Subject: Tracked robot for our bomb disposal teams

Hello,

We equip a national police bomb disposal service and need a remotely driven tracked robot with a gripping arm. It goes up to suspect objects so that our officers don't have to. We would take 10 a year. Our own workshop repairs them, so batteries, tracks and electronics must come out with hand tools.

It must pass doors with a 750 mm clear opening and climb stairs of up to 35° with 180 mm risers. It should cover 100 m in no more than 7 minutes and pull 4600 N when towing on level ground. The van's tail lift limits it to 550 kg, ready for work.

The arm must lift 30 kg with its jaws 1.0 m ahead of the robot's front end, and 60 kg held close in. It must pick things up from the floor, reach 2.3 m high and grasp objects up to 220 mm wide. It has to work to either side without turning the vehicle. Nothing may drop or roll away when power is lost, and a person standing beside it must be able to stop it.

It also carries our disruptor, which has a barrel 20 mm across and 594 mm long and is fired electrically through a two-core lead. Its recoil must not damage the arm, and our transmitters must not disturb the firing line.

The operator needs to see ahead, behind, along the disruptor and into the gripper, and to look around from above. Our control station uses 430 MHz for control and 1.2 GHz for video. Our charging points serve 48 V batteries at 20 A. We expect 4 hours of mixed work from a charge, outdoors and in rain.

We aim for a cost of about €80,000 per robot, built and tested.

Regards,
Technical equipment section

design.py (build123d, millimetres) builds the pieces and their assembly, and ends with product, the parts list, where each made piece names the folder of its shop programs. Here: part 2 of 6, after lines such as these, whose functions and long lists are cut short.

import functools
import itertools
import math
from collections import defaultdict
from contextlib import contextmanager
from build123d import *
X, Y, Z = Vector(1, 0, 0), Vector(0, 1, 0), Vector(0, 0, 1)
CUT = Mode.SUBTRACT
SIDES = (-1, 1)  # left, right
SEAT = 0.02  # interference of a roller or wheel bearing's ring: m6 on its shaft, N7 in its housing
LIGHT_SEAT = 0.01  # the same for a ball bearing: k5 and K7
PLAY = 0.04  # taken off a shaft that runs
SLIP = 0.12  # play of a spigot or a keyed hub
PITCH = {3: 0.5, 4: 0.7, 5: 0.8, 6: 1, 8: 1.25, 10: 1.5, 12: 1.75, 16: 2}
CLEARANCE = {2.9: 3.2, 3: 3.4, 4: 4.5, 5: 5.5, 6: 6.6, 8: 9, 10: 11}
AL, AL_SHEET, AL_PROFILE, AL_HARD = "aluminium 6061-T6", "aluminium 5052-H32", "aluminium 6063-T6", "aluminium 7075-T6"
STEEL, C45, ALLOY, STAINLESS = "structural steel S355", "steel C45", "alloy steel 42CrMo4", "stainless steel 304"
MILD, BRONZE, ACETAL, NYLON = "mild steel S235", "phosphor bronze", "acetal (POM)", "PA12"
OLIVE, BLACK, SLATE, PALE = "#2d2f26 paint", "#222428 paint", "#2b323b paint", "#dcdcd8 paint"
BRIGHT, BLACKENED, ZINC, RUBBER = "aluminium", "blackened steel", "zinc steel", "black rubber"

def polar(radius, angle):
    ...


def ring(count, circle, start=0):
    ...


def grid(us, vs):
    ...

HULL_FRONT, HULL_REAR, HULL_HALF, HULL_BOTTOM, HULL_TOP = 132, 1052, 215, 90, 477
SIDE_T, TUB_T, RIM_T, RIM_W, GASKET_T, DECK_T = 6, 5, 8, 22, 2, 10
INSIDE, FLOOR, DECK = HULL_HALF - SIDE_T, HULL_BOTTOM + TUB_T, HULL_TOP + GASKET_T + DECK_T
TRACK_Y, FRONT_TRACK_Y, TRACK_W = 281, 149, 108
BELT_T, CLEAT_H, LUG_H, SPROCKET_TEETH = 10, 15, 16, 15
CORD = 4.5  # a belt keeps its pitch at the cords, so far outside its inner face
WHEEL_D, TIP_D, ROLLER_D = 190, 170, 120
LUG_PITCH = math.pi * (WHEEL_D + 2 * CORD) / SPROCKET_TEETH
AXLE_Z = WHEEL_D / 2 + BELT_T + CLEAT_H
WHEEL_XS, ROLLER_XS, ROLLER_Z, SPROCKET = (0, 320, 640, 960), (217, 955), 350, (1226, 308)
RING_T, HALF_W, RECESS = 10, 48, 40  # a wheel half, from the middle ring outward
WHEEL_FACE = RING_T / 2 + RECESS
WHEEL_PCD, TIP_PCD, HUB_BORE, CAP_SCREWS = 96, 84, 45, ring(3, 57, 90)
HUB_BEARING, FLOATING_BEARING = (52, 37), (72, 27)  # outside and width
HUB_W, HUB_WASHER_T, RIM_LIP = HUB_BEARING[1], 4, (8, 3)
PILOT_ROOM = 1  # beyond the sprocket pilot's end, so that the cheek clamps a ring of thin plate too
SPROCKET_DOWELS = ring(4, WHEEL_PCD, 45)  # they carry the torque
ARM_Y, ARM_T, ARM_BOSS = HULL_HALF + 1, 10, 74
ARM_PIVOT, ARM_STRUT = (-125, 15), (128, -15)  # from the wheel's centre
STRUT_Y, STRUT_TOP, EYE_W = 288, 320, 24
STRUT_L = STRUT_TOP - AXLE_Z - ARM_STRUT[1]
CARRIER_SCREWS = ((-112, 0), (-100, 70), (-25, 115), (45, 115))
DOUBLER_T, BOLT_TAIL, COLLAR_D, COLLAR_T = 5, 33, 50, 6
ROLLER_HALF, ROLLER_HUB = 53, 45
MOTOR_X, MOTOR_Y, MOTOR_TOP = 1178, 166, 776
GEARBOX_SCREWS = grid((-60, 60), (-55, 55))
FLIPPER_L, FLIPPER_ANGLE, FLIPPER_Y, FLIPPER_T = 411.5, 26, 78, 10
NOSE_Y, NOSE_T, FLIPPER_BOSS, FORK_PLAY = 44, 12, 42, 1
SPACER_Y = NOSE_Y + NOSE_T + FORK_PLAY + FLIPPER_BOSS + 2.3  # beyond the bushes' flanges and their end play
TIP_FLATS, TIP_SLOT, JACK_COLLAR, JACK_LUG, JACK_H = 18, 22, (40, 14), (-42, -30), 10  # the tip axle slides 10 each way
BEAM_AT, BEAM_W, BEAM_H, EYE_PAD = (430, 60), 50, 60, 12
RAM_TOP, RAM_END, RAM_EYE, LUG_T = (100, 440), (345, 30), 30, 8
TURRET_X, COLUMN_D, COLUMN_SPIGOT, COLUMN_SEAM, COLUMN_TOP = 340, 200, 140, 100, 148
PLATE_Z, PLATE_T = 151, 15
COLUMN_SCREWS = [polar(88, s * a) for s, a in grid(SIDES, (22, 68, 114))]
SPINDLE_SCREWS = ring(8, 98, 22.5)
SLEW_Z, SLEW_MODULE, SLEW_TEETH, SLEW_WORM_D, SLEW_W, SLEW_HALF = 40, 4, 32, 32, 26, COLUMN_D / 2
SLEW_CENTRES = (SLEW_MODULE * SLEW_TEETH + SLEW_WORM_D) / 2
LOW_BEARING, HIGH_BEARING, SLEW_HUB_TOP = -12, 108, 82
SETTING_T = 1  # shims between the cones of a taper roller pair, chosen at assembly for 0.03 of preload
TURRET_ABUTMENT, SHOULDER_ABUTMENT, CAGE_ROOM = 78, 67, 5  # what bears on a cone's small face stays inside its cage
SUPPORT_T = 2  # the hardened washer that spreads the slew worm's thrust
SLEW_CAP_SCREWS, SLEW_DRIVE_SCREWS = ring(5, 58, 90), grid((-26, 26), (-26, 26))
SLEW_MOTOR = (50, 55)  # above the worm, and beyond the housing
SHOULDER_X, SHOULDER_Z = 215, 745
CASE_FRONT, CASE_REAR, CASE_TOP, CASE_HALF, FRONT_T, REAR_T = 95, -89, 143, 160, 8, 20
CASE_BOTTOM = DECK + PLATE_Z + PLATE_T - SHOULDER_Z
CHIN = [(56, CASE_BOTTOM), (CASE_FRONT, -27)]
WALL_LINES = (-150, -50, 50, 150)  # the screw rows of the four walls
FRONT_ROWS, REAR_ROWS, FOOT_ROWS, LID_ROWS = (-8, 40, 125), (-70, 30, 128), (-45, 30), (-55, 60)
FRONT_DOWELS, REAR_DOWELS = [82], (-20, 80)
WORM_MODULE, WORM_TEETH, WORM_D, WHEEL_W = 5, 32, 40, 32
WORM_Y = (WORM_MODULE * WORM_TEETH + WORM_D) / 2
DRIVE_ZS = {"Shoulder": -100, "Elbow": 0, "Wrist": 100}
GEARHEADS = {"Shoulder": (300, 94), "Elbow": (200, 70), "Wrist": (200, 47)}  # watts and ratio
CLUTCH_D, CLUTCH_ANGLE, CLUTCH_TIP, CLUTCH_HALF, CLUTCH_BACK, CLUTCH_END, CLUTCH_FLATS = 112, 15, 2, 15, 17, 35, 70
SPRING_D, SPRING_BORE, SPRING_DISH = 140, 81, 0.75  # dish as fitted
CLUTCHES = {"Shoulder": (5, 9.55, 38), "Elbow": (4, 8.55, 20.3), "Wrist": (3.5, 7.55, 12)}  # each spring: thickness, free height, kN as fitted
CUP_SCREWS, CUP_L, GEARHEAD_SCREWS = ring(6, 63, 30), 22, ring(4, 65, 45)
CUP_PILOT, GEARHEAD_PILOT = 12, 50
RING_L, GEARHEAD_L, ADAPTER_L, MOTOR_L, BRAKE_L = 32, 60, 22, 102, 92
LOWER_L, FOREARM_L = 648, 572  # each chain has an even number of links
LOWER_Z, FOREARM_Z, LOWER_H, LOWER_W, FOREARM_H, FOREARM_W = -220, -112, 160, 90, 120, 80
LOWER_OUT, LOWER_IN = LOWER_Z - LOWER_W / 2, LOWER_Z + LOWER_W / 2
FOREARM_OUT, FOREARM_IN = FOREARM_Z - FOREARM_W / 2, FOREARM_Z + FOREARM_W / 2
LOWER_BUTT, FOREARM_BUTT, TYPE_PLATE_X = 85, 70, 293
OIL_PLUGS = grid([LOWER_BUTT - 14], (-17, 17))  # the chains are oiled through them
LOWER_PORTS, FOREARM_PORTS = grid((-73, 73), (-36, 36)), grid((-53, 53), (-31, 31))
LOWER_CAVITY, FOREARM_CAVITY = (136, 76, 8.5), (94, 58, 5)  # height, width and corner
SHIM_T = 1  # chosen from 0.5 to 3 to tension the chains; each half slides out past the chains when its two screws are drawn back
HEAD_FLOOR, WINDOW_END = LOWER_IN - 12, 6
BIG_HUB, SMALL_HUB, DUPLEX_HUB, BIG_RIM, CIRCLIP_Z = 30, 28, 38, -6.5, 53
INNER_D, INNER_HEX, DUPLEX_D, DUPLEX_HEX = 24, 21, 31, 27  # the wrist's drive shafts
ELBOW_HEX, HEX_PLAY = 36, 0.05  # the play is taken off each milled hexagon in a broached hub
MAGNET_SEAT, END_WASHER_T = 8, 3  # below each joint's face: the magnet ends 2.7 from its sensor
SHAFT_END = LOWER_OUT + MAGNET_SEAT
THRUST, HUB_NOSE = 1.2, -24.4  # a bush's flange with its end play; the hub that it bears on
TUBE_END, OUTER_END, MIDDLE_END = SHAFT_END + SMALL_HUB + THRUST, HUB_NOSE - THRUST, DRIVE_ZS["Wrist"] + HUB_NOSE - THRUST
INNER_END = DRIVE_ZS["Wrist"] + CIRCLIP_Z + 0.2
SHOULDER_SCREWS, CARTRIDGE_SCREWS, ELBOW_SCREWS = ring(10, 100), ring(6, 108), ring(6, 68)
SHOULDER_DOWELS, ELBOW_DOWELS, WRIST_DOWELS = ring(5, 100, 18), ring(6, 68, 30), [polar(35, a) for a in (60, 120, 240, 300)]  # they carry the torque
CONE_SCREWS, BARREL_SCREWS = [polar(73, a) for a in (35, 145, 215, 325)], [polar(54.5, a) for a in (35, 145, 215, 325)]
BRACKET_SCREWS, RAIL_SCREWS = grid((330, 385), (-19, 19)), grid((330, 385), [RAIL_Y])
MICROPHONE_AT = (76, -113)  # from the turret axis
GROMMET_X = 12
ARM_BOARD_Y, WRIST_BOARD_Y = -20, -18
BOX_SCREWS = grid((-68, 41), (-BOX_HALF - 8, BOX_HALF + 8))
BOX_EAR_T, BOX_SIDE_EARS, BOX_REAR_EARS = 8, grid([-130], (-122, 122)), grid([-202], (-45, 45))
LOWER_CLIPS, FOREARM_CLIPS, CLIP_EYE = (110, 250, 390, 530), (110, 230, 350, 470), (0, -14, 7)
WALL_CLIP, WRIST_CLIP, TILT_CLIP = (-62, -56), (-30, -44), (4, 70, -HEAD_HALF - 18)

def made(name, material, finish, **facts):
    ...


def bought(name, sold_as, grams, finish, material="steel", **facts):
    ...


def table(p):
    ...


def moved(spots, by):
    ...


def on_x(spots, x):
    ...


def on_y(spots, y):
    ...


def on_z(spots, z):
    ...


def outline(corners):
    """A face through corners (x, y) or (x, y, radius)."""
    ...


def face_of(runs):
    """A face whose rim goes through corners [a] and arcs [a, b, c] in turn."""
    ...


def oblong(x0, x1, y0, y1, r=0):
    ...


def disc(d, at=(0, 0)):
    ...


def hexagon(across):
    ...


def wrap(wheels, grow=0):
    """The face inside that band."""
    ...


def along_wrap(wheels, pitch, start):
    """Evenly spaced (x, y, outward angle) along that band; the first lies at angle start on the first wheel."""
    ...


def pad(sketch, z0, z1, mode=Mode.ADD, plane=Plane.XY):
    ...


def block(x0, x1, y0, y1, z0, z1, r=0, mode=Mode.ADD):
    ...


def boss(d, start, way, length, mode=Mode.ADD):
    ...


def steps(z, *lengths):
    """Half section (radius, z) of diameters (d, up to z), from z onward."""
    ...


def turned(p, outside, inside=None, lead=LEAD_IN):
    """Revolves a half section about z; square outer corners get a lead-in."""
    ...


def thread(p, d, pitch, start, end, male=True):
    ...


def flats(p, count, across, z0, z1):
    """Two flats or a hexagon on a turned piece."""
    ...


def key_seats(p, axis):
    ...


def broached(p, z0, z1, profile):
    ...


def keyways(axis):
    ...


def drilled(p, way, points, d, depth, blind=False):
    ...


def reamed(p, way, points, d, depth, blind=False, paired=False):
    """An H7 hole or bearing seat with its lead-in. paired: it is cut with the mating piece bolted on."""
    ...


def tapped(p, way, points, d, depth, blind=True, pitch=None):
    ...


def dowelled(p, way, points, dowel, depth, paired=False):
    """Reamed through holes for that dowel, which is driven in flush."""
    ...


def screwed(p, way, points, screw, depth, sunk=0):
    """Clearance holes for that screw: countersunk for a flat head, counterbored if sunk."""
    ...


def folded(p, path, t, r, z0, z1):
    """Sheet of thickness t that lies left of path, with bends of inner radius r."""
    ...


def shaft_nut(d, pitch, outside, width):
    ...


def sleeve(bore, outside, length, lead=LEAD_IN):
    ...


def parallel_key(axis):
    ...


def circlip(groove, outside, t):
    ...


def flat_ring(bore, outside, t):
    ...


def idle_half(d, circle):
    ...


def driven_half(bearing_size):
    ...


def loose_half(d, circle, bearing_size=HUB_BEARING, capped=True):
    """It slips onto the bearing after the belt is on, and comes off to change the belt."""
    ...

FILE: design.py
make_wheel_half = made("Wheel half", AL, OLIVE)(lambda: idle_half(WHEEL_D, WHEEL_PCD))
make_tip_half = made("Tip wheel half", AL, OLIVE)(lambda: idle_half(TIP_D, TIP_PCD))
make_driven_half = made("Driven half", AL, OLIVE)(lambda: driven_half(HUB_BEARING))
make_inner_half = made("Inner wheel half", AL, OLIVE)(lambda: driven_half(FLOATING_BEARING))
make_wheel_cheek = made("Wheel cheek", AL, OLIVE)(lambda: loose_half(WHEEL_D, WHEEL_PCD))
make_tip_cheek = made("Tip wheel cheek", AL, OLIVE)(lambda: loose_half(TIP_D, TIP_PCD))
make_inner_cheek = made("Inner wheel cheek", AL, OLIVE)(lambda: loose_half(WHEEL_D, WHEEL_PCD, FLOATING_BEARING, capped=False))
make_sprocket_pilot = made("Sprocket pilot", AL, BRIGHT)(lambda: sleeve(42, 52, HUB_W - PILOT_ROOM))  # centres the drive sprocket's cheek


@made("Guide ring", AL, BLACK)
def make_guide_ring():
    with BuildPart() as p:
        pad(disc(130) - disc(52.5), 0, RING_T)
        drilled(p, Z, on_z(ring(4, WHEEL_PCD) + ring(4, TIP_PCD, 45), RING_T), CLEARANCE[8], RING_T)
    return p


@made("Sprocket ring", "wear steel 450 HB", BLACKENED)
def make_sprocket_ring():
    root, tip, half = WHEEL_D / 2 - LUG_H - 3, WHEEL_D / 2, 180 / SPROCKET_TEETH
    tooth = [(root, 5.5 - half, 3), (tip, 7.5 - half, 2), (tip, half - 7.5, 2), (root, half - 5.5, 3)]
    with BuildPart() as p:
        pad(outline([(*polar(r, (2 * k + 1) * half + a), round_) for k in range(SPROCKET_TEETH) for r, a, round_ in tooth]) - disc(FLOATING_BEARING[0] + 0.5), 0, RING_T)
        dowelled(p, Z, on_z(SPROCKET_DOWELS, RING_T), "Dowel 8x60", RING_T)
        drilled(p, Z, on_z(ring(4, WHEEL_PCD), RING_T), CLEARANCE[8], RING_T)
    return p


@made("Hub cap", AL, SLATE)
def make_hub_cap():
    with BuildPart() as p:
        turned(p, steps(-4, (HUB_BORE - 0.2, 0), (69, 5)))
        screwed(p, Z, on_z(CAP_SCREWS, 5), "Button M4x12", 5)
    return p


@made("Wheel coupler", AL, BLACK)
def make_wheel_coupler():  # the first road wheel drives the front track through it
    length = TRACK_Y - FRONT_TRACK_Y - 2 * WHEEL_FACE
    with BuildPart() as p:
        turned(p, steps(0, (WHEEL_PCD + 19.8, length)), steps(0, (60, length)))
        tapped(p, Z, on_z(ring(4, WHEEL_PCD), length), 8, length, blind=False)
        reamed(p, Z, on_z(SPROCKET_DOWELS, length), 8, length)
    return p


def hub_seat(p, z, way=1):
    """Steps of an axle's end: the seat of a wheel bearing from z on, and the thread of its nut."""
    thread(p, 20, 1.5, (0, 0, way * (z + HUB_W + 2)), (0, 0, way * (z + HUB_W + 19)))
    return (25 + SEAT, z + HUB_W - 1), (17.7, z + HUB_W + 2), (20, z + HUB_W + 19)


@made("Tip axle", C45, BLACKENED)
def make_tip_axle():
    """Its flats slide in the flipper plate's slot."""
    seat, neck = FRONT_TRACK_Y - HUB_W / 2 - FLIPPER_Y - FLIPPER_T, -FLIPPER_T - JACK_COLLAR[1] + 2
    with BuildPart() as p:
        turned(p, steps(neck - 24, (16, neck), (13, neck + 4), (16, 1 - FLIPPER_T), (24, 0), (COLLAR_D, COLLAR_T), (35, seat), *hub_seat(p, seat)))
        thread(p, 16, 2, (0, 0, neck - 24), (0, 0, neck))
        flats(p, 2, TIP_FLATS, 1 - FLIPPER_T, 0)
    return p


make_jack_collar = made("Jack collar", C45, ZINC)(lambda: sleeve(16.5, *JACK_COLLAR))  # the jack screw pushes the tip axle by it


@made("Jack lug", STEEL, OLIVE)
def make_jack_lug():
    t = JACK_LUG[1] - JACK_LUG[0]
    with BuildPart() as p:
        pad(outline([(0, -11), (2 * JACK_H, -11, 4), (2 * JACK_H, 11, 4), (0, 11)]), 0, t)
        tapped(p, Z, [(JACK_H, 0, t)], 8, t, blind=False)
    return p


@made("Wheel axle", STEEL, BLACKENED)
def make_wheel_axle():
    seat = TRACK_Y - HUB_W / 2 - ARM_Y - ARM_T
    with BuildPart() as p:
        turned(p, steps(1 - ARM_T, (27.8, 0), (35, seat), *hub_seat(p, seat)))
    return p


@made("Front axle", ALLOY, BLACKENED)
def make_front_axle():
    with BuildPart() as p:
        hub_seat(p, TRACK_Y - HUB_W / 2, -1)
        half = steps(0, (35 - PLAY, TRACK_Y - HUB_W / 2), *hub_seat(p, TRACK_Y - HUB_W / 2))[1:]
        turned(p, [(r, -z) for r, z in half[::-1]] + half)
    return p


make_axle_spacer = made("Axle spacer", C45, BLACKENED)(lambda: sleeve(35.2, 45, FRONT_TRACK_Y - FLOATING_BEARING[1] / 2 - SPACER_Y))


@made("Swing arm", STEEL, OLIVE)
def make_swing_arm():
    with BuildPart() as p:
        pad(wrap([(*ARM_PIVOT, 40), (0, 0, 34), (*ARM_STRUT, 22), (0, 0, 34)]), 0, ARM_T)
        for spot, d in ((ARM_PIVOT, COLLAR_D + 8.2), ((0, 0), 28), (ARM_STRUT, 20)):
            drilled(p, Z, [(*spot, ARM_T)], d, ARM_T)
    return p


@made("Swing boss", STEEL, OLIVE)
def make_swing_boss():
    with BuildPart() as p:
        turned(p, steps(0, (COLLAR_D + 8, ARM_T + 4), (40, ARM_BOSS)), steps(0, (COLLAR_D + 1, COLLAR_T), (25, ARM_BOSS)))
    return p


def carrier_plate(p, t):
    pad(outline([(-135, -28, 8), (35, -28, 20), (75, 135, 8), (-60, 135, 20), (-135, 85, 20)]), 0, t)
    drilled(p, Z, on_z(CARRIER_SCREWS, t), CLEARANCE[10], t)


@made("Wheel carrier", STEEL, OLIVE)
def make_wheel_carrier():  # for the last road wheel
    with BuildPart() as p:
        carrier_plate(p, ARM_T)
        drilled(p, Z, [(0, 0, ARM_T)], 28, ARM_T)
    return p


@made("Carrier shim", STAINLESS, "stainless steel")
def make_carrier_shim():  # brings that wheel in line with the others
    with BuildPart() as p:
        carrier_plate(p, ARM_Y - HULL_HALF)
    return p


def shoulder_bolt(d, length, size, tail):
    with BuildPart() as p:
        turned(p, steps(-tail, (size, -4), (size - 3, 0), (d - PLAY, length), (d + 10, length + 7)))
        flats(p, 2, d + 5 if d > 20 else d + 6, length + 1.5, length + 7)
        thread(p, size, PITCH[size], (0, 0, -tail), (0, 0, -4))
    return p


make_ram_bolt = made("Ram bolt", C45, ZINC)(lambda: shoulder_bolt(16, RAM_EYE + 2 * LUG_T - 2, 12, 20))


def collar_bolt(*journal):
    """Drawn up to 60 kN, its collar stays shut on the hull to 400 N m; the thread's relief lies behind the wall."""
    with BuildPart() as p:
        turned(p, steps(-BOLT_TAIL, (16, -SIDE_T - 4), (13, -SIDE_T), (16, 0), (COLLAR_D, COLLAR_T), *journal))
        thread(p, 16, 2, (0, 0, -BOLT_TAIL), (0, 0, -SIDE_T - 4))
        flats(p, 2, 46, 0, COLLAR_T)
        tapped(p, Z, [(0, 0, journal[-1][1])], 8, 20)
    return p


ROLLER_AT = TRACK_Y - HULL_HALF
SWING_L, ROLLER_L = ARM_BOSS + 2.3, ROLLER_AT + ROLLER_HUB + 0.3
make_swing_bolt = made("Swing bolt", ALLOY, ZINC)(lambda: collar_bolt((22 - PLAY, SWING_L)))
make_roller_bolt = made("Roller bolt", ALLOY, ZINC)(lambda: collar_bolt((34, ROLLER_AT - ROLLER_HUB - 0.3), (22 - PLAY, ROLLER_L)))


@made("Bolt cap", C45, ZINC)
def make_bolt_cap():
    with BuildPart() as p:
        turned(p, steps(0, (32, 7)))
        screwed(p, Z, [(0, 0, 7)], "Flat M8x25", 7)
    return p


@made("Return roller", ACETAL, "#24272b plastic")
def make_return_roller():
    """One of two, back to back; the outer one goes on after the belt."""
    with BuildPart() as p:
        turned(p, steps(0, (78, 19), (ROLLER_D, ROLLER_HALF)), steps(0, (22.1, ROLLER_HUB), (36, ROLLER_HALF)), 1)
    return p


def strut_seat(p, z):
    thread(p, 12, 1.75, (0, 0, z + EYE_W + 3.5), (0, 0, z + EYE_W + 17))
    return (28, z - 0.2), (16 - PLAY, z + EYE_W + 0.2), (9.4, z + EYE_W + 3.5), (12, z + EYE_W + 17)


@made("Strut stud", C45, ZINC)
def make_strut_stud():
    with BuildPart() as p:
        turned(p, steps(-BOLT_TAIL, (16, -4), (13, 0), *strut_seat(p, STRUT_Y - EYE_W / 2 - HULL_HALF)))
        thread(p, 16, 2, (0, 0, -BOLT_TAIL), (0, 0, -4))
    return p


@made("Strut pin", STEEL, BLACKENED)
def make_strut_pin():
    with BuildPart() as p:
        turned(p, steps(1 - ARM_T, (19.8, 0), *strut_seat(p, STRUT_Y - EYE_W / 2 - ARM_Y - ARM_T)))
    return p


STRUT = "spring strut with damper, 215 mm between eyes, 26 mm stroke, 30 N/mm, preloaded to 400 N"


@bought("Strut body", STRUT, 900, OLIVE)
def make_strut_body():
    with BuildPart() as p:
        pad(disc(34), -EYE_W / 2, EYE_W / 2)
        boss(22, (0, -10, 0), -Y, 12)
        boss(54, (0, -20, 0), -Y, 105)
        boss(36.1, (0, -74, 0), -Y, 52, CUT)
        pad(disc(16), -EYE_W, EYE_W, CUT)
    return p


@bought("Strut plunger", STRUT, 500, "steel")
def make_strut_plunger():
    with BuildPart() as p:
        pad(disc(34), -EYE_W / 2, EYE_W / 2)
        boss(22, (0, 10, 0), Y, 12)
        boss(36, (0, 20, 0), Y, STRUT_L - 120)
        pad(disc(16), -EYE_W, EYE_W, CUT)
    return p


MAIN_WHEELS = [(*SPROCKET, WHEEL_D / 2), *[(x, ROLLER_Z, ROLLER_D / 2) for x in ROLLER_XS[::-1]], *[(x, AXLE_Z, WHEEL_D / 2) for x in WHEEL_XS[::3]]]
FRONT_WHEELS = [(0, 0, WHEEL_D / 2), (FLIPPER_L, 0, TIP_D / 2)]


def lug_stations(wheels, start):
    return along_wrap([(x, y, r + CORD) for x, y, r in wheels], LUG_PITCH, start)


FIRST_WHEEL_TURN = min(lug_stations(MAIN_WHEELS, 0))[2]


def belt(wheels, start):
    """An endless corded belt with cleats outside and drive lugs inside."""
    top = BELT_T + CLEAT_H
    cleat = outline([(BELT_T - 3, -17), (top - 4, -16), (top, -11), (top, 11), (top - 4, 16), (BELT_T - 3, 17)])
    lug = outline([(2, -10), (2, 10), (-LUG_H, 6), (-LUG_H, -6)])
    stations = [Pos(x, y) * Rot(Z=angle) * Pos(-CORD, 0) for x, y, angle in lug_stations(wheels, start)]
    with BuildPart() as p:
        pad(wrap(wheels, BELT_T) + [at * cleat for at in stations] - wrap(wheels), -TRACK_W / 2, TRACK_W / 2)
        pad(Sketch([at * lug for at in stations]), -16, 16)
    return p


make_main_belt = bought("Main belt", "corded rubber track 108 wide, 77 lugs, pitch 41.68 and 3209 round at the cords", 9500, "#2c2d2f rubber", "rubber NR")(lambda: belt(MAIN_WHEELS, 0))


@bought("Front belt", "corded rubber track 108 wide, 34 lugs, pitch 41.68 and 1417 round at the cords", 4200, "#2c2d2f rubber", "rubber NR")
def make_front_belt():
    step = 360 / SPROCKET_TEETH
    return belt(FRONT_WHEELS, 180 + (-FIRST_WHEEL_TURN - FLIPPER_ANGLE) % step)


TRACTION = "geared DC motor 48 V 1000 W 3000 rpm, planetary and worm gearbox 110:1, with spring brake and encoder"
MOTOR_FOOT, MOTOR_SEAM, OUTLET = 450, 706, (16, 92, 210)


@bought("Traction gearbox", TRACTION, 11000, BLACK, "cast iron")
def make_traction_gearbox():
    half = INSIDE - MOTOR_Y
    with BuildPart() as p:
        block(-110, 78, -70, 76, -half, half, 12)
        neck = (MOTOR_X - SPROCKET[0], 76, 0)
        boss(2 * half, neck, Y, 4)
        boss(116, Vector(neck) + Y * 4, Y, MOTOR_FOOT - SPROCKET[1] - 80)
        boss(24.1, (neck[0], -40, 0), Y, MOTOR_FOOT, CUT)
        pad(disc(70.1), -half, half, CUT)
        for side in SIDES:
            tapped(p, Z * side, on_z(GEARBOX_SCREWS, side * half), 10, 20)
        tapped(p, X, [(78, 0, 0)], 8, 30)
    return p


@bought("Traction output", TRACTION, 4000, "steel")
def make_traction_output():
    half, face = INSIDE - MOTOR_Y, TRACK_Y - WHEEL_FACE - MOTOR_Y
    with BuildPart() as p:
        turned(p, steps(-half, (70, half + 0.5), (112, face), (HUB_BORE - SLIP, face + 12)))
        tapped(p, Z, on_z(ring(4, WHEEL_PCD), face), 8, 23)
        reamed(p, Z, on_z(SPROCKET_DOWELS, face), 8, 12, blind=True)
    return p


@bought("Traction motor", TRACTION, 12500, SLATE)
def make_traction_motor():
    with BuildPart() as p:
        turned(p, steps(0, (176, 16), (156, 30), (154, 32), (156, MOTOR_SEAM - MOTOR_FOOT)), steps(0, (24.1, 20), (102, 232), (24.1, MOTOR_SEAM - MOTOR_FOOT)), 1)
        for side in SIDES:  # angled outlets of the motor's lead and the brake's
            boss(28, (side * OUTLET[0], 70, OUTLET[2] + 20), Y, 34)
            boss(18, (side * OUTLET[0], *OUTLET[1:]), Z, 20)
            pad((disc(157.6) - disc(150)) & oblong(*sorted((side * 26, side * 62)), 0, 90), 134, 202)  # rating plates
        for x, y in ring(6, 166, 30):
            pad(Pos(x, y) * hexagon(8.5), 16, 24)
    return p


@bought("Traction rotor", TRACTION, 4500, "copper")
def make_traction_rotor():
    with BuildPart() as p:
        turned(p, steps(SPROCKET[1] - MOTOR_FOOT - 39.8, (24, 20.2), (100, 190), (60, 231.8), (24, MOTOR_SEAM - MOTOR_FOOT + 30)))
    return p


@bought("Traction brake", TRACTION, 2500, SLATE)
def make_traction_brake():
    height = MOTOR_TOP - MOTOR_SEAM
    with BuildPart() as p:
        turned(p, [(79, 0), (79, height, 8)], steps(0, (24.1, 32), (0, height)), 1)
    return p


# ---------------------------------------------------------------- front track frame and its ram


@made("Flipper plate", STEEL, OLIVE)
def make_flipper_plate():
    front, top, slot = BEAM_AT[0] + BEAM_W / 2 + 6, BEAM_AT[1] + BEAM_H / 2 + 4, TIP_FLATS / 2 + 0.25
    with BuildPart() as p:
        pad(outline([(-38, -38, 37), (front, -30, 25), (front, top, 8), (front - 90, top, 8), (front - 180, 32, 30), (-38, 38, 37)]) - disc(32, RAM_END), 0, FLIPPER_T)
        block(FLIPPER_L - TIP_SLOT, FLIPPER_L + TIP_SLOT, -slot, slot, 0, FLIPPER_T, 5, CUT)  # tensions the belt
        drilled(p, Z, [(0, 0, FLIPPER_T)], 56.2, FLIPPER_T)
    return p


@made("Flipper boss", STEEL, OLIVE)
def make_flipper_boss():  # the two are bored in line after welding
    with BuildPart() as p:
        turned(p, steps(0, (56, FLIPPER_BOSS)), steps(0, (36, FLIPPER_BOSS)))
        reamed(p, Z, [(0, 0, FLIPPER_BOSS)], 39, FLIPPER_BOSS)
    return p


@made("Flipper beam", STEEL, OLIVE)
def make_flipper_beam():
    with BuildPart() as p:
        block(-BEAM_W / 2, BEAM_W / 2, -BEAM_H / 2, BEAM_H / 2, -FLIPPER_Y, FLIPPER_Y, 8)
        block(6 - BEAM_W / 2, BEAM_W / 2 - 6, 6 - BEAM_H / 2, BEAM_H / 2 - 6, -FLIPPER_Y, FLIPPER_Y, 2, CUT)
        tapped(p, Y, [(0, BEAM_H / 2, 0)], 12, 6, blind=False)
    return p


@made("Eye pad", STEEL, OLIVE)
def make_eye_pad():  # tapped as one with the beam's wall after welding
    with BuildPart() as p:
        block(-16, 16, -22, 22, 0, EYE_PAD, 4)
        tapped(p, Z, [(0, 0, EYE_PAD)], 12, EYE_PAD, blind=False)
    return p


# The ring swivels into the pull. Towing at 4600 N puts 1400 N m on the front tracks, which the locked ram holds with 5.2 of its 10 kN.
@bought("Towing eye", "swivelling high-tensile eye bolt M12, working load 750 kg in any direction at a safety of 4", 200, BLACKENED, ALLOY)
def make_towing_eye():
    with BuildPart() as p:
        turned(p, [*steps(-18, (12, 0), (30, 8)), (10, 12)], lead=0)
        with Locations((0, 0, 29)):
            Torus(21.5, 6.5, rotation=(90, 0, 0))
        thread(p, 12, 1.75, (0, 0, 0), (0, 0, -18))
    return p


RAM = "telescopic lead screw actuator 48 V 250 W, 10 kN, stroke 330, self-locking, with encoder and limit switches"
RAM_COVER_SCREWS, RAM_PLATE_AT = grid((70, 230), [0]), (217, 29, -42)


@bought("Ram body", RAM, 5200, BLACK)
def make_ram_body():
    with BuildPart() as p:
        block(-17, 45, -17, 17, -RAM_EYE / 2, RAM_EYE / 2, 16)
        block(40, 100, -30, 76, -34, 34, 6)
        boss(60, (100, 0, 0), X, 162)
        boss(52, (100, 50, 0), X, 112)  # motor
        block(212, 245, 0, 76, -26, 26)
        boss(44.1, (42, 0, 0), X, 225, CUT)
        pad(disc(16), -RAM_EYE, RAM_EYE, CUT)
        tapped(p, Y, on_y(RAM_COVER_SCREWS, 76), 6, 12)
    return p


@bought("Ram tube", RAM, 1100, "steel")
def make_ram_tube():
    with BuildPart() as p:
        pad(disc(44) - disc(32.1), 0, 222, plane=Plane.YZ)
    return p


@bought("Ram rod", RAM, 1200, "chrome")
def make_ram_rod():
    with BuildPart() as p:
        block(-26, 17, -17, 17, -RAM_EYE / 2, RAM_EYE / 2, 16)
        boss(24, (-15, 0, 0), -X, 20)
        boss(32, (-32, 0, 0), -X, 222)
        pad(disc(16), -RAM_EYE, RAM_EYE, CUT)
    return p


@made("Ram cover", AL_SHEET, BLACK)
def make_ram_cover():
    with BuildPart() as p:
        folded(p, [(-40, -15), (-40, 76), (40, 76), (40, -15)], 2, 3, 42, 282)
        pad(outline([(26, 40), (26, 95), (-16, 125), (-16, 40)]), -45, 45, CUT, Plane.YZ)
        screwed(p, Y, [(y, 78, x) for x, y in RAM_COVER_SCREWS], "Button M6x12", 2)
    return p


@made("Ram plate", AL_SHEET, BRIGHT)
def make_ram_plate():
    with BuildPart() as p:
        block(-19, 19, -39, 39, 0, 1, 2)
    return p


# ---------------------------------------------------------------- worms and their wheels
# Worms, wheels, clutch cones and their bearings are packed with one polyglycol gear grease.
# The threads are induction hardened, then polished and run in with their wheels in place of thread grinding
# At rated torque (ISO 14521) the flanks bear 530 MPa at the shoulder and 490 at the turret, the roots 55 and 45 MPa of shear.


def worm_thread(p, module, d, length):
    """One right-hand start; at z = 0 its groove looks along x."""
    lead, flank = math.pi * module, math.tan(math.radians(20))
    root, top = d / 2 - 1.2 * module, d / 2 + 1.1 * module
    half = [lead / 4 + 0.02 * module + (r - d / 2) * flank for r in (root, top)]
    section = Plane.XZ * outline([(root, -half[0]), (top, -half[1]), (top, half[1]), (root, half[0])])
    groove = Solid.sweep(section, Wire([Edge.make_helix(lead, lead, d / 2)]), is_frenet=True)
    turns = math.ceil(length / 2 / lead + 0.5)
    for k in range(-turns, turns):
        add(Pos(Z=k * lead) * groove, mode=CUT)
    table(p)["worm"] = (lead, d / 2 + module, root, 2 * half[0], length)


def throated_rim(module, teeth, worm_d, width):
    """Half section of a wheel's rim, hollowed round its worm."""
    throat, rim = worm_d / 2 - module, module * (teeth / 2 + 1.4)
    angle = math.acos(1 - 0.4 * module / throat)
    edge = throat * math.sin(angle)
    return [(rim, -width / 2), (rim, -edge), (rim - edge * math.tan(angle), 0, throat), (rim, edge), (rim, width / 2)]


def tooth_gap(module, teeth, worm_d, z):
    """The curve of the gap on the x axis that the worm's thread rolls out at height z, with a full round root."""
    pitch_r, worm_r, flank, flanks = module * teeth / 2, worm_d / 2, math.tan(math.radians(20)), []
    deepest = math.sqrt((worm_r + module) ** 2 - z**2) - worm_r
    for side in SIDES:
        points = []
        for share in (1, 0.75, 0.5, 0.25, 0):
            depth = deepest - share * (deepest + 1.2 * module)
            r = math.hypot(worm_r + depth, z)
            along = side * ((math.pi / 4 + 0.02) * module - (r - worm_r) * flank) + module / 2 * math.asin(z / r)
            contact = depth / (side * flank * (worm_r + depth) / r + module / 2 * z / r**2)
            points.append(Vector(pitch_r - depth, contact, z).rotate(Axis.Z, math.degrees((along - contact) / pitch_r)))
        flanks.append(points)
    foot, across = flanks[0][-1], flanks[1][-1] - flanks[0][-1]
    root = [foot + across * u + Z.cross(across) * v for u, v in ((0.18, 0.27), (0.5, 0.38), (0.82, 0.27))]
    return Edge.make_spline(flanks[0] + root + flanks[1][::-1], parameters=[0, 5, 9, 12, 14, 16, 18, 20, 22, 24, 27, 31, 36])


def wheel_teeth(p, module, teeth, worm_d, width, gaps=None):
    """Teeth that wrap round the worm and touch it along lines; one stands on the x axis. gaps: how many a sector has."""
    curves = [tooth_gap(module, teeth, worm_d, (width + 1) * k / 6) for k in range(-3, 4)]
    gap = Rot(Z=180 / teeth) * Solid.make_loft([Wire([curve, Edge.make_line(curve @ 1, curve @ 0)]) for curve in curves])
    with PolarLocations(0, gaps, -180 * gaps / teeth, 360 * gaps / teeth) if gaps else PolarLocations(0, teeth):
        add(gap, mode=CUT)
    table(p)["gaps"] = (module, teeth, worm_d, width)


# ---------------------------------------------------------------- turret


@made("Slew housing", AL, SLATE)
def make_slew_housing():
    worm = (-SLEW_CENTRES, SLEW_Z)
    with BuildPart() as p:
        pad(disc(COLUMN_D), 0, COLUMN_SEAM)
        pad(outline([(-116, -SLEW_HALF, 4), (0, -SLEW_HALF), (0, SLEW_HALF), (-116, SLEW_HALF, 4)]), 0, SLEW_Z + 36)
        pad(disc(COLUMN_SPIGOT), LOW_BEARING, 0)
        pad(disc(148), 18, COLUMN_SEAM, CUT)
        pad(disc(100), LOW_BEARING, 18, CUT)
        reamed(p, -Z, [(0, 0, LOW_BEARING)], 110 - SEAT, 25, blind=True)
        drilled(p, Z, on_z(COLUMN_SCREWS, COLUMN_SEAM), CLEARANCE[10], COLUMN_SEAM)
        for side in SIDES:
            reamed(p, Y * side, on_y([worm], side * SLEW_HALF), 47 - SEAT, 20, blind=True)
            drilled(p, Y * side, on_y([worm], side * SLEW_HALF), 44, SLEW_HALF)
        tapped(p, -Y, on_y(moved(SLEW_CAP_SCREWS, worm), -SLEW_HALF), 5, 13)
        tapped(p, Y, on_y(moved(SLEW_DRIVE_SCREWS, worm), SLEW_HALF), 6, 15)
    return p


@made("Column head", AL, SLATE)
def make_column_head():
    with BuildPart() as p:
        turned(p, steps(COLUMN_SEAM - 5, (148 - 2 * SLIP, COLUMN_SEAM), (COLUMN_D + 4, COLUMN_TOP)), steps(COLUMN_SEAM - 5, (100, HIGH_BEARING), (110 - SEAT, COLUMN_TOP - 12), (140, COLUMN_TOP)), 1)
        tapped(p, -Z, on_z(COLUMN_SCREWS, COLUMN_SEAM), 10, 24)
    return p


@made("Spindle", C45, BLACKENED)
def make_spindle():
    nut = LOW_BEARING - 14
    with BuildPart() as p:
        turned(p, steps(nut, (70, LOW_BEARING), (67, LOW_BEARING + 4), (70 + SEAT, HIGH_BEARING + 25), (84, PLATE_Z - 15), (120, PLATE_Z)), steps(nut, (50, PLATE_Z)), 1)
        thread(p, 70, 2, (0, 0, nut), (0, 0, LOW_BEARING))
        key_seats(p, "Slew")
        tapped(p, Z, on_z(SPINDLE_SCREWS, PLATE_Z), 10, 15, blind=False)
    return p


make_spindle_spacer = made("Spindle spacer", C45, BLACKENED)(lambda: sleeve(70.2, TURRET_ABUTMENT, HIGH_BEARING - SETTING_T - SLEW_HUB_TOP, 0.2))
make_abutment_ring = made("Abutment ring", C45, BLACKENED)(lambda: sleeve(70.2, TURRET_ABUTMENT, CAGE_ROOM, 0.2))
make_turret_shims = bought("Turret shims", f"pack of shim rings 70 x {TURRET_ABUTMENT}, 0.05 to 0.5 thick", 7, "steel")(lambda: flat_ring(70.2, TURRET_ABUTMENT, SETTING_T))
make_shoulder_shims = bought("Shoulder shims", f"pack of shim rings 60 x {SHOULDER_ABUTMENT}, 0.05 to 0.5 thick", 5, "steel")(lambda: flat_ring(60.2, SHOULDER_ABUTMENT, SETTING_T))
make_support_washer = bought("Support washer", "DIN 988 hardened support washer 20 x 28 x 2", 5, "steel", "spring steel")(lambda: flat_ring(20.1, 28, SUPPORT_T))
make_turret_seal = bought("Turret seal", "DIN 3760 shaft seal 120 x 140 x 12", 60, RUBBER, "rubber NBR")(lambda: sleeve(120, 140.1, 12, 0))
make_long_key, make_middle_key, make_small_key, make_roll_key = map(parallel_key, ("Shoulder", "Elbow", "Wrist", "Roll"))


@made("Slew wheel", BRONZE, "bronze")
def make_slew_wheel():
    low, high, gearing = LOW_BEARING + 25 + CAGE_ROOM - SLEW_Z, SLEW_HUB_TOP - SLEW_Z, (SLEW_MODULE, SLEW_TEETH, SLEW_WORM_D, SLEW_W)
    with BuildPart() as p:
        turned(p, steps(low, (88, -SLEW_W / 2)) + throated_rim(*gearing) + steps(SLEW_W / 2, (96, high)), steps(low, (70 + SLIP, high)))
        broached(p, low, high, keyways("Slew"))
        wheel_teeth(p, *gearing)
    return p


@made("Slew worm", ALLOY, "steel")
def make_slew_worm():  # screwed in through the mesh, its thin end first
    shoulder = SLEW_HALF - 19
    seat_end = 0.25 + SUPPORT_T - shoulder
    thin_end = [*steps(-shoulder - 15, (20 + SEAT, seat_end)), (11.75, seat_end, 0), (11.75, -48)]  # its square shoulder bears 120 MPa at peak thrust
    with BuildPart() as p:
        turned(p, thin_end + steps(-48, (22, -24), (SLEW_WORM_D + 2 * SLEW_MODULE, 24), (22, 48), (32, shoulder), (25 + SEAT, shoulder + 15), (22, SLEW_HALF + 40)))
        worm_thread(p, SLEW_MODULE, SLEW_WORM_D, 48)
        flats(p, 2, 16, SLEW_HALF + 10, SLEW_HALF + 40)
    return p


@made("Slew cap", AL, SLATE)
def make_slew_cap():
    with BuildPart() as p:
        turned(p, steps(-4, (47 - SLIP, 0), (70, 8)), steps(-4, (38, -1), (0, 8)))
        screwed(p, Z, on_z(SLEW_CAP_SCREWS, 8), "Button M5x16", 8)
    return p


@made("Turret plate", STEEL, BLACK)
def make_turret_plate():
    ahead = SHOULDER_X - TURRET_X
    with BuildPart() as p:
        corners = [(ahead - CHIN[0][0], -CASE_HALF), (0, -CASE_HALF, 10), (98, -126, 20), (112, -20, 60), (100, 55, 60), (62, 104, 10), (-14, CASE_HALF), (ahead - CHIN[0][0], CASE_HALF)]
        pad(outline(corners) - disc(50), 0, PLATE_T)
        screwed(p, Z, on_z(SPINDLE_SCREWS, PLATE_T), "Flat M10x30", PLATE_T)
        screwed(p, -Z, on_z(grid([ahead - x for x in FOOT_ROWS], WALL_LINES), 0), "Flat M8x35", PLATE_T)
        tapped(p, Z, on_z([MICROPHONE_AT, *[(ahead - x, z) for x, z in BOX_SIDE_EARS + BOX_REAR_EARS]], PLATE_T), 8, PLATE_T, blind=False)
    return p


@bought("Turret grommet", "split cable grommet for a 50 hole in a 15 wall, grips 10 mm", 35, RUBBER, "rubber EPDM")
def make_turret_grommet():  # the turret link hangs from it, clear of the spindle's bore
    with BuildPart() as p:
        turned(p, steps(-PLATE_T, (50.3, 0)), lead=0)
        pad(disc(10, (GROMMET_X, 0)), -PLATE_T, 0, CUT)
    return p

# ---------------------------------------------------------------- shoulder housing


def housing_wall(line, z0, z1, bore, seats, relief=None):
    """seats: (face, diameter, depth); relief: the z range cleared for a worm's bearing cup."""
    with BuildPart() as p:
        pad(outline([(CASE_REAR, CASE_BOTTOM), CHIN[0], (*CHIN[1], 12), (CASE_FRONT, CASE_TOP), (CASE_REAR, CASE_TOP)]) - disc(bore), z0, z1)
        if relief:
            block(CASE_FRONT - CUP_L - 3, CASE_FRONT + 30, WORM_Y - 48, CASE_TOP + 30, *relief, 11, CUT)
        for face, d, depth in seats:
            reamed(p, Z if face == z1 else -Z, [(0, 0, face)], d, depth, blind=True)
        tapped(p, X, on_x(grid(FRONT_ROWS, [line]), CASE_FRONT), 6, 15)
        tapped(p, -X, on_x(grid(REAR_ROWS, [line]), CASE_REAR), 8, 18)
        tapped(p, -Y, on_y(grid(FOOT_ROWS, [line]), CASE_BOTTOM), 8, 26)
        reamed(p, X, on_x(grid(FRONT_DOWELS, [line]), CASE_FRONT), 6, 11, blind=True)
        reamed(p, -X, on_x(grid(REAR_DOWELS, [line]), CASE_REAR), 8, 13, blind=True, paired=True)
        if abs(line) > 100:
            tapped(p, Y, on_y(grid(LID_ROWS, [line]), CASE_TOP), 5, 8)
        if z0 == -CASE_HALF:
            tapped(p, -Z, [(*WALL_CLIP, z0)], 5, 10)
        if z1 == CASE_HALF:
            tapped(p, Z, on_z(BARREL_SCREWS, z1), 4, 12)
            tapped(p, Z, [(*WALL_CLIP, z1)], 5, 10)
    return p


make_left_wall = made("Left wall", AL, BLACK)(lambda: housing_wall(WALL_LINES[0], -CASE_HALF, -129, 86, [(-CASE_HALF, 95 - SEAT, 28)], (-141, -129)))
make_left_web = made("Left web", AL, BLACK)(lambda: housing_wall(WALL_LINES[1], -64, -38, 86, [(-38, 95 - SEAT, 23)], (-64, -58)))
make_right_web = made("Right web", AL, BLACK)(lambda: housing_wall(WALL_LINES[2], 40, 60, 72, [(40, 80 - LIGHT_SEAT, 13)]))
make_right_wall = made("Right wall", AL, BLACK)(lambda: housing_wall(WALL_LINES[3], 140, CASE_HALF, 72, [(140, 80 - LIGHT_SEAT, 13)]))


def round_worms(spots):
    return [(WORM_Y + u, z + v) for z in DRIVE_ZS.values() for u, v in spots]


@made("Front plate", STEEL, BLACK)
def make_front_plate():
    with BuildPart() as p:
        folded(p, [(CASE_FRONT, CASE_TOP), *CHIN[::-1]], FRONT_T, 12, -CASE_HALF, CASE_HALF)
        screwed(p, X, on_x(round_worms(CUP_SCREWS), CASE_FRONT + FRONT_T), "Cap M6x20", FRONT_T)
        screwed(p, X, on_x(grid(FRONT_ROWS, WALL_LINES), CASE_FRONT + FRONT_T), "Flat M6x20", FRONT_T)
        dowelled(p, X, on_x(grid(FRONT_DOWELS, WALL_LINES), CASE_FRONT + FRONT_T), "Dowel 6x16", FRONT_T)
        reamed(p, -X, on_x(round_worms([(0, 0)]), CASE_FRONT), CUP_PILOT, FRONT_T)
    return p


@made("Rear plate", AL, BLACK)
def make_rear_plate():
    back = CASE_REAR - REAR_T
    with BuildPart() as p:
        block(back, CASE_REAR, CASE_BOTTOM, CASE_TOP, -CASE_HALF, CASE_HALF)
        reamed(p, -X, on_x(round_worms([(0, 0)]), back), 47 - SEAT, REAR_T)
        dowelled(p, -X, on_x(grid(REAR_DOWELS, WALL_LINES), back), "Dowel 8x30", REAR_T, paired=True)
        screwed(p, X, on_x(round_worms(GEARHEAD_SCREWS), CASE_REAR), "Cap M6x65", REAR_T)
        screwed(p, -X, on_x(grid(REAR_ROWS, WALL_LINES), back), "Cap M8x25", REAR_T, sunk=9)
        tapped(p, -X, on_x(BOX_SCREWS, back), 5, 12)
        tapped(p, -X, [(back, ARM_BOARD_Y + v, u) for u, v in board_holes("Arm driver")], 3, 8)
    return p


@made("Housing lid", AL, BLACK)
def make_housing_lid():
    with BuildPart() as p:
        block(CASE_REAR - REAR_T + 3, CASE_FRONT + FRONT_T - 3, CASE_TOP, CASE_TOP + 6, 2 - CASE_HALF, CASE_HALF - 2)
        screwed(p, Y, on_y(grid(LID_ROWS, WALL_LINES[::3]), CASE_TOP + 6), "Button M5x12", 6)
    return p


@made("Worm cup", AL_HARD, "black aluminium")
def make_worm_cup():  # faced at assembly to take out the worm's end float
    with BuildPart() as p:
        turned(p, steps(0, (75, CUP_L), (CUP_PILOT - PLAY, CUP_L + FRONT_T)), steps(0, (47 - SEAT, 15), (38, 17), (0, CUP_L + FRONT_T)))
        tapped(p, Z, on_z(CUP_SCREWS, CUP_L), 6, 15)
    return p


WORM_TAIL = CASE_REAR - REAR_T - RING_L


@made("Arm worm", ALLOY, "steel")
def make_arm_worm():
    with BuildPart() as p:
        turned(p, steps(WORM_TAIL - 22, (22, CASE_REAR - 15), (25 + SEAT, CASE_REAR), (30, -60), (27.6, -30), (WORM_D + 2 * WORM_MODULE, 30), (27.6, 60), (30, CASE_FRONT - CUP_L), (25 + SEAT, CASE_FRONT - CUP_L + 15)))
        worm_thread(p, WORM_MODULE, WORM_D, 60)
        flats(p, 2, 16, WORM_TAIL - 22, WORM_TAIL + 2)
    return p


def cone_radius(z):
    """Of a clutch cone, at z from the wheel's middle."""
    return CLUTCH_D / 2 - (CLUTCH_HALF - abs(z)) * math.tan(math.radians(CLUTCH_ANGLE))


@made("Arm wheel", BRONZE, "bronze")
def make_arm_wheel():  # slips on its cones under recoil
    gearing = WORM_MODULE, WORM_TEETH, WORM_D, WHEEL_W
    with BuildPart() as p:
        turned(p, throated_rim(*gearing), [(cone_radius(z), z) for z in (-WHEEL_W / 2, -0.5, 0.5, WHEEL_W / 2)])
        wheel_teeth(p, *gearing)
    return p


def clutch_hub(axis, bore, start, nose, tail):
    """Carries the fixed cone; its flats drive the sliding one. z = 0 is the wheel's middle."""
    cone = [*steps(start, *nose, (74, -22), (CLUTCH_D, -CLUTCH_HALF)), (cone_radius(CLUTCH_TIP), -CLUTCH_TIP)]
    with BuildPart() as p:
        turned(p, cone + steps(-CLUTCH_TIP, (80, 20), (77, 23), (80, CLUTCH_END), *tail), steps(start, (bore, tail[-1][1])))
        thread(p, 80, 2, (0, 0, 23), (0, 0, CLUTCH_END))
        flats(p, 2, CLUTCH_FLATS, 0, tail[0][1])
        broached(p, start, tail[-1][1], keyways(axis))
    return p


BEARING_TAIL = [(64, 40), (55 + LIGHT_SEAT, CIRCLIP_Z)]
make_shoulder_hub = made("Shoulder hub", ALLOY, BLACKENED)(lambda: clutch_hub("Shoulder", 60 + SLIP / 2, -32, [(SHOULDER_ABUTMENT, CAGE_ROOM - 32)], [(SHOULDER_ABUTMENT, 39 - SETTING_T)]))
make_elbow_hub = made("Elbow hub", ALLOY, BLACKENED)(lambda: clutch_hub("Elbow", 40, HUB_NOSE, [], BEARING_TAIL))
make_wrist_hub = made("Wrist hub", ALLOY, BLACKENED)(lambda: clutch_hub("Wrist", INNER_D, HUB_NOSE, [], BEARING_TAIL))
make_clutch_nut = bought("Clutch nut", "slotted adjusting nut M80 x 2, with locking screw", 170, "steel")(lambda: shaft_nut(80, 2, 105, 6.5))


@made("Clutch cone", ALLOY, BLACKENED)
def make_clutch_cone():
    half = (CLUTCH_FLATS + SLIP) / 2
    with BuildPart() as p:
        turned(p, [(cone_radius(CLUTCH_TIP), CLUTCH_TIP), *steps(CLUTCH_HALF, (CLUTCH_D, CLUTCH_BACK))], steps(CLUTCH_TIP, (CLUTCH_FLATS - 1, CLUTCH_BACK)))
        broached(p, CLUTCH_TIP, CLUTCH_BACK, disc(80 + SLIP) & oblong(-50, 50, -half, half))
    return p


def disc_spring(t):
    """As fitted; it bears on lands at its bore and its rim."""
    bore, rim, top = SPRING_BORE / 2, SPRING_D / 2, t + SPRING_DISH
    with BuildPart() as p:
        turned(p, [(bore + 2, 0), (rim, SPRING_DISH), (rim, top)], [(bore, 0), (bore, t), (rim - 2, top)], 0)
    return p


def clutch_spring(axis):
    t, free, force = CLUTCHES[axis]
    return bought(f"{axis} clutch spring", f"disc spring {SPRING_D} x {SPRING_BORE} x {t}, free height {free}, {force} kN as fitted", round(80 * t), BLACKENED, "spring steel")(lambda: disc_spring(t))


make_shoulder_spring, make_elbow_spring, make_wrist_spring = map(clutch_spring, CLUTCHES)


def sprocket_end(p):
    """Steps of an elbow drive tube from its left end: nut, then the chain wheel's hexagon."""
    end, nut = TUBE_END, HEAD_FLOOR - BIG_HUB
    thread(p, 35, 1.5, (0, 0, end), (0, 0, nut - 1.5))
    return end, (35, nut - 1.5), (32.6, nut + 1), (40 - PLAY, HEAD_FLOOR + 0.5)


def bushed_bore(left, right):
    return steps(left, (INNER_D + 3, left + 16), (INNER_D + 1, right - 16), (INNER_D + 3, right))


@made("Shoulder shaft", ALLOY, BLACKENED)
def make_shoulder_shaft():
    left, right = HEAD_FLOOR + THRUST, OUTER_END
    with BuildPart() as p:
        outside = steps(left, (60 - SLIP, LOWER_IN), (130, -CASE_HALF - 1), (75, -155), (60 + SEAT, -41), (57, -37), (60, right))
        turned(p, outside, steps(left, (44, left + 21), (42, right - 21), (44, right)))
        thread(p, 60, 2, (0, 0, -37), (0, 0, right))
        key_seats(p, "Shoulder")
        tapped(p, -Z, on_z(SHOULDER_SCREWS, LOWER_IN), 8, 14, blind=False)
        reamed(p, -Z, on_z(SHOULDER_DOWELS, LOWER_IN), 8, 14, paired=True)
    return p


@made("Middle shaft", ALLOY, BLACKENED)
def make_middle_shaft():
    with BuildPart() as p:
        left, *end, _ = sprocket_end(p)
        turned(p, steps(left, *end, (40 - PLAY, CIRCLIP_Z), (37.5, CIRCLIP_Z + 2), (40 - PLAY, MIDDLE_END)), bushed_bore(left, MIDDLE_END))
        flats(p, 6, ELBOW_HEX - HEX_PLAY, left, HEAD_FLOOR)
        key_seats(p, "Elbow")
    return p


@made("Inner shaft", ALLOY, BLACKENED)
def make_inner_shaft():
    with BuildPart() as p:
        turned(p, steps(SHAFT_END + 0.5, (INNER_D - PLAY, INNER_END)))
        flats(p, 6, INNER_HEX - HEX_PLAY, SHAFT_END + 0.5, SHAFT_END + SMALL_HUB)
        key_seats(p, "Wrist")
        tapped(p, -Z, [(0, 0, SHAFT_END + 0.5)], 8, 17)
        tapped(p, Z, [(0, 0, INNER_END)], 8, 17)
    return p


make_circlip = bought("Circlip", "DIN 471 circlip 40 x 1.75", 6, BLACKENED, "spring steel", flexible=True)(lambda: circlip(37.5, 46, 1.75))
make_shoulder_seal = bought("Shoulder seal", "shaft seal 75 x 95 x 5", 18, RUBBER, "rubber NBR")(lambda: sleeve(75, 95.1, 4.8, 0))
make_end_washer = bought("End washer", "wide washer 8.4 x 30 x 3", 15, "stainless steel")(lambda: sleeve(8.4, 30, END_WASHER_T, 0))


@bought("Magnet screw", "position marker: hexagon screw M8 x 16 with a magnet in its head", 12, "stainless steel")
def make_magnet_screw():
    with BuildPart() as p:
        pad(hexagon(13), 0, 5.3)
        pad(disc(8), -16, 0)
        thread(p, 8, 1.25, (0, 0, 0), (0, 0, -16))
    return p


# ---------------------------------------------------------------- gearmotors of turret and arm; z runs from the output to the brake


@made("Drive ring", AL, BRIGHT)
def make_drive_ring():  # centres the gearhead on the worm's bearing, and keeps that in
    with BuildPart() as p:
        turned(p, steps(-5, (47 - SEAT - PLAY, 0), (78, 14), (88, RING_L)), steps(-5, (38, RING_L - 3), (GEARHEAD_PILOT, RING_L)))
        drilled(p, Z, on_z(GEARHEAD_SCREWS, RING_L), CLEARANCE[6], RING_L)
    return p


def gearhead():
    with BuildPart() as p:
        turned(p, steps(-2.5, (GEARHEAD_PILOT - PLAY, 0), (84, GEARHEAD_L)), steps(-2.5, (36.1, 26), (66.1, GEARHEAD_L)))
        tapped(p, -Z, on_z(GEARHEAD_SCREWS, 0), 6, 16)
    return p


def hollow_output(outside, socket, d=22, across=16):
    with BuildPart() as p:
        turned(p, outside)
        mouth = outside[0][1]
        wide, close = [disc(d + 2 * gap) & oblong(-d, d, -across / 2 - gap, across / 2 + gap) for gap in (1.1, 0.1)]
        pad(close, mouth, socket, CUT)
        loft([Pos(Z=mouth) * wide, Pos(Z=mouth + 1) * close], ruled=True, mode=CUT)
    return p


def motor_stator():
    with BuildPart() as p:
        turned(p, steps(ADAPTER_L, (80, ADAPTER_L + MOTOR_L)), steps(ADAPTER_L, (53, ADAPTER_L + MOTOR_L)))
    return p


def motor_rotor(nose):
    with BuildPart() as p:
        turned(p, steps(-nose, (14, ADAPTER_L + 0.2), (52, 100), (30, ADAPTER_L + MOTOR_L - 0.2), (14, ADAPTER_L + MOTOR_L + BRAKE_L - 4)))
    return p


MOTOR_END = ADAPTER_L + MOTOR_L + BRAKE_L
MOTOR_LEAD = (0, -69, MOTOR_END - 88)  # where its cable leaves the terminal box


def motor_brake():
    """End shield with brush caps, spring brake, encoder and terminal box."""
    start = ADAPTER_L + MOTOR_L
    with BuildPart() as p:
        turned(p, steps(start, (84, start + 48), (76, start + 54), (94, MOTOR_END)), steps(start, (14.1, MOTOR_END - 6), (30, MOTOR_END)), 1)
        block(-30, 30, -88, -49, MOTOR_END - 76, MOTOR_END, 4)
        pad(oblong(-32, 32, -MOTOR_END - 2, 78 - MOTOR_END) - oblong(-29.2, 29.2, 0.8 - MOTOR_END, 75.2 - MOTOR_END), 81, 82, CUT, Plane.XZ)  # the seam of its lid
        for at in on_y(grid((-21, 21), (MOTOR_END - 69, MOTOR_END - 7)), -88):
            boss(6, at, -Y, 1.5)
        block(-15, 15, -50, -38, start + 18, start + 44)
        boss(16, MOTOR_LEAD, Z, 12)
        boss(18, (0, -69, MOTOR_END), Z, 5)
        for side in SIDES:
            boss(40, (side * 30, 0, start + 24), X * side, 16)
        tapped(p, Z, on_z(ring(3, 64, 90), MOTOR_END), 5, 10)
    return p


def gearmotor(axis, sold_as, nose, **gearing):
    """The parts of one gearmotor, by their names."""
    parts = {
        **gearing,
        "adapter": (300, BRIGHT, lambda: sleeve(14.1, 88, ADAPTER_L)),
        "motor": (1700, BLACK, motor_stator),
        "rotor": (900, "copper", lambda: motor_rotor(nose)),
        "brake": (1400, BRIGHT, motor_brake),
    }
    return {f"{axis} {part}": bought(f"{axis} {part}", sold_as, grams, finish)(build) for part, (grams, finish, build) in parts.items()}


def slew_gearbox():
    rise, out = SLEW_MOTOR
    with BuildPart() as p:
        block(-35, 35, -35, 35, 0, 20, 6)
        block(-42, 88, -rise - 36, 37, 16, 88, 10)
        pad(disc(36.1), 0, 20, CUT)
        pad(disc(64.1), 20, 80, CUT)
        boss(36.1, (-30, -rise, out), X, 118, CUT)
        screwed(p, Z, on_z(SLEW_DRIVE_SCREWS, 88), "Cap M6x100", 88)
    return p


def slew_rotor_nose():
    with BuildPart() as p:
        turned(p, steps(-117.8, (35, -0.2), (14, ADAPTER_L + 0.2), (52, 100), (30, ADAPTER_L + MOTOR_L - 0.2), (14, MOTOR_END - 4)))
    return p


GEARMOTORS = {}
for axis, (watts, ratio) in GEARHEADS.items():
    GEARMOTORS |= gearmotor(
        axis,
        f"geared DC motor 48 V {watts} W 3000 rpm, planetary gearbox {ratio}:1, with spring brake and encoder",
        12,
        gearhead=(1500, "#27343f paint", gearhead),
        output=(600, "steel", lambda: hollow_output(steps(0, (36, 26.2), (66, GEARHEAD_L - 12.5)), 24)),
    )
SLEW_DRIVE = "geared DC motor 48 V 300 W 3000 rpm, worm gearbox 48:1, with spring brake and batteryless 4096-turn absolute SSI encoder"
GEARMOTORS |= gearmotor("Slew", SLEW_DRIVE, 12, gearbox=(2100, BLACK, slew_gearbox), output=(900, "bronze", lambda: hollow_output(steps(11, (36, 20.2), (64, 79.8)), 42)))
GEARMOTORS["Slew rotor"] = bought("Slew rotor", SLEW_DRIVE, 1400, "copper")(slew_rotor_nose)


@made("Slew pilot", AL, BRIGHT)
def make_slew_pilot():  # keeps the worm's bearing in; faced at assembly to take out its end float
    return sleeve(38, 47 - SLIP, 4)


# ---------------------------------------------------------------- lower arm and forearm


def arm_section(height, width, cavity):
    high, wide, corner = cavity
    return oblong(-height / 2, height / 2, -width / 2, width / 2, 4) - oblong(-high / 2, high / 2, -wide / 2, wide / 2, corner)


def chain_shim(height, width, cavity, ports, screw):
    """One half."""
    with BuildPart() as p:
        pad(arm_section(height, width, cavity) & oblong(0.2, height, -width, width), -SHIM_T, 0, plane=Plane.YZ)
        drilled(p, X, on_x(ports[2:], 0), CLEARANCE[screw], SHIM_T)
    return p


make_lower_shim = made("Lower shim", AL_SHEET, "black aluminium")(lambda: chain_shim(LOWER_H, LOWER_W, LOWER_CAVITY, LOWER_PORTS, 8))
make_forearm_shim = made("Forearm shim", AL_SHEET, "black aluminium")(lambda: chain_shim(FOREARM_H, FOREARM_W, FOREARM_CAVITY, FOREARM_PORTS, 6))


def slot_profile(p, height, width, cavity, side_slots, length, groove=None):
    """A hollow T-slot section along x; groove: what its sides have in place of slots."""
    slot = outline([(1, -4), (1, 4), (-2.5, 4, 0.5), (-2.5, 6.5, 0.5), (-7, 5, 1), (-7, -5, 1), (-2.5, -6.5, 0.5), (-2.5, -4, 0.5)])
    section = arm_section(height, width, cavity)
    for side in SIDES:
        section -= [Pos(y, side * width / 2) * Rot(Z=side * 90) * (groove or slot) for y in side_slots]
        section -= [Pos(side * height / 2, z) * Rot(Z=90 - side * 90) * slot for z in (-17, 17)]
    pad(section, 0, length, plane=Plane.YZ)
    table(p)["profile"] = section


@made("Lower arm", AL_PROFILE, "#2b2d2a paint")
def make_lower_arm():
    length = LOWER_L - 2 * LOWER_BUTT - SHIM_T
    with BuildPart() as p:
        slot_profile(p, LOWER_H, LOWER_W, LOWER_CAVITY, (-57, -19, 19, 57), length, oblong(-3, 3, -2.5, 2.5, 1))
        for way, x in ((-X, 0), (X, length)):
            tapped(p, way, on_x(LOWER_PORTS, x), 8, 24)
        tapped(p, -Y, [(x - LOWER_BUTT, -LOWER_H / 2, 0) for x in LOWER_CLIPS], 5, 12, blind=False)
    return p


@made("Type plate", AL_SHEET, BRIGHT)
def make_type_plate():
    with BuildPart() as p:
        block(-60, 60, -27, 27, 0, 1, 2)
    return p


@made("Forearm", AL_PROFILE, "#2b2d2a paint")
def make_forearm():
    length = FOREARM_L - 2 * FOREARM_BUTT - SHIM_T
    with BuildPart() as p:
        slot_profile(p, FOREARM_H, FOREARM_W, FOREARM_CAVITY, (-38, 0, 38), length)
        for way, x in ((-X, 0), (X, length)):
            tapped(p, way, on_x(FOREARM_PORTS, x), 6, 19)
        tapped(p, -Z, on_z(moved(BRACKET_SCREWS, (-FOREARM_BUTT, 0)), -FOREARM_W / 2), 8, 11, blind=False)
        tapped(p, Y, [(x - FOREARM_BUTT, FOREARM_H / 2, 0) for x in FOREARM_CLIPS], 5, 13, blind=False)
        tapped(p, -Y, [(FOREARM_CLIPS[0] - FOREARM_BUTT, -FOREARM_H / 2, 0)], 5, 13, blind=False)
    return p


@bought("Slot nut", "sliding nut M6 for an 8 mm slot", 6, ZINC)
def make_slot_nut():
    half = [(3.8, -0.5), (3.8, -2.5), (5.7, -2.5), (4.5, -6.6)]
    with BuildPart() as p:
        pad(outline(half + [(-y, z) for y, z in half[::-1]]), -9, 9, plane=Plane.YZ)
        tapped(p, Z, [(0, 0, -0.5)], 6, 6.1, blind=False)
    return p


def arm_head(p, height, width, butt, middle, window):
    """A link's round end about z; its butt face lies at x = butt. window: the chains' height and z range."""
    r, way = height / 2, math.copysign(1, butt)
    pad(face_of([[Vector(0, r), Vector(-way * r, 0), Vector(0, -r)], [Vector(butt, -r)], [Vector(butt, r)]]), middle - width / 2, middle + width / 2)
    for side in SIDES:  # where the screws go in
        block(*sorted((-4 * way, -r * way)), *sorted((side * (r - 11.5), side * (r + 20))), middle - width, middle + width, 10.5, CUT)
    pad(oblong(-window[0] / 2, window[0] / 2, *window[1:], 8.5), *sorted((way * WINDOW_END, butt)), CUT, Plane.YZ)


def head_screws(p, butt, middle, ports, screw, grip):
    way, start = math.copysign(1, butt), 52
    screwed(p, X * -way, on_x(moved(ports, (0, middle)), -way * start), screw, start + abs(butt), sunk=start + abs(butt) - grip)


def lower_head(way, bore):
    with BuildPart() as p:
        arm_head(p, LOWER_H, LOWER_W, way * LOWER_BUTT, LOWER_Z, (LOWER_CAVITY[0], LOWER_Z - LOWER_CAVITY[1] / 2, HEAD_FLOOR))
        pad(disc(130), LOWER_OUT, HEAD_FLOOR, CUT)
        reamed(p, Z, [(0, 0, LOWER_IN)], bore, LOWER_IN - HEAD_FLOOR)
        head_screws(p, way * LOWER_BUTT, LOWER_Z, LOWER_PORTS, "Cap M8x110", 90)
        tapped(p, -Z, on_z(CONE_SCREWS, LOWER_OUT), 4, 11, blind=True)
        tapped(p, Y, [(way * x, LOWER_H / 2, LOWER_Z + z) for x, z in OIL_PLUGS], 8, (LOWER_H - LOWER_CAVITY[0]) / 2 + 1, blind=False)
        if way > 0:
            screwed(p, -Z, on_z(SHOULDER_SCREWS, HEAD_FLOOR), "Flat M8x25", LOWER_IN - HEAD_FLOOR)
            dowelled(p, -Z, on_z(SHOULDER_DOWELS, HEAD_FLOOR), "Dowel 8x24", LOWER_IN - HEAD_FLOOR, paired=True)
        else:
            tapped(p, Z, on_z(CARTRIDGE_SCREWS, LOWER_IN), 8, LOWER_IN - HEAD_FLOOR, blind=False)
    return p


make_shoulder_head = made("Shoulder head", AL, BLACK)(lambda: lower_head(1, 60))
make_elbow_head = made("Elbow head", AL, BLACK)(lambda: lower_head(-1, 90))
ELBOW_FLANGE, ELBOW_WEB, WRIST_FLOOR, WRIST_SEAT = FOREARM_OUT + 16, FOREARM_OUT + 24, FOREARM_IN - 15, 13
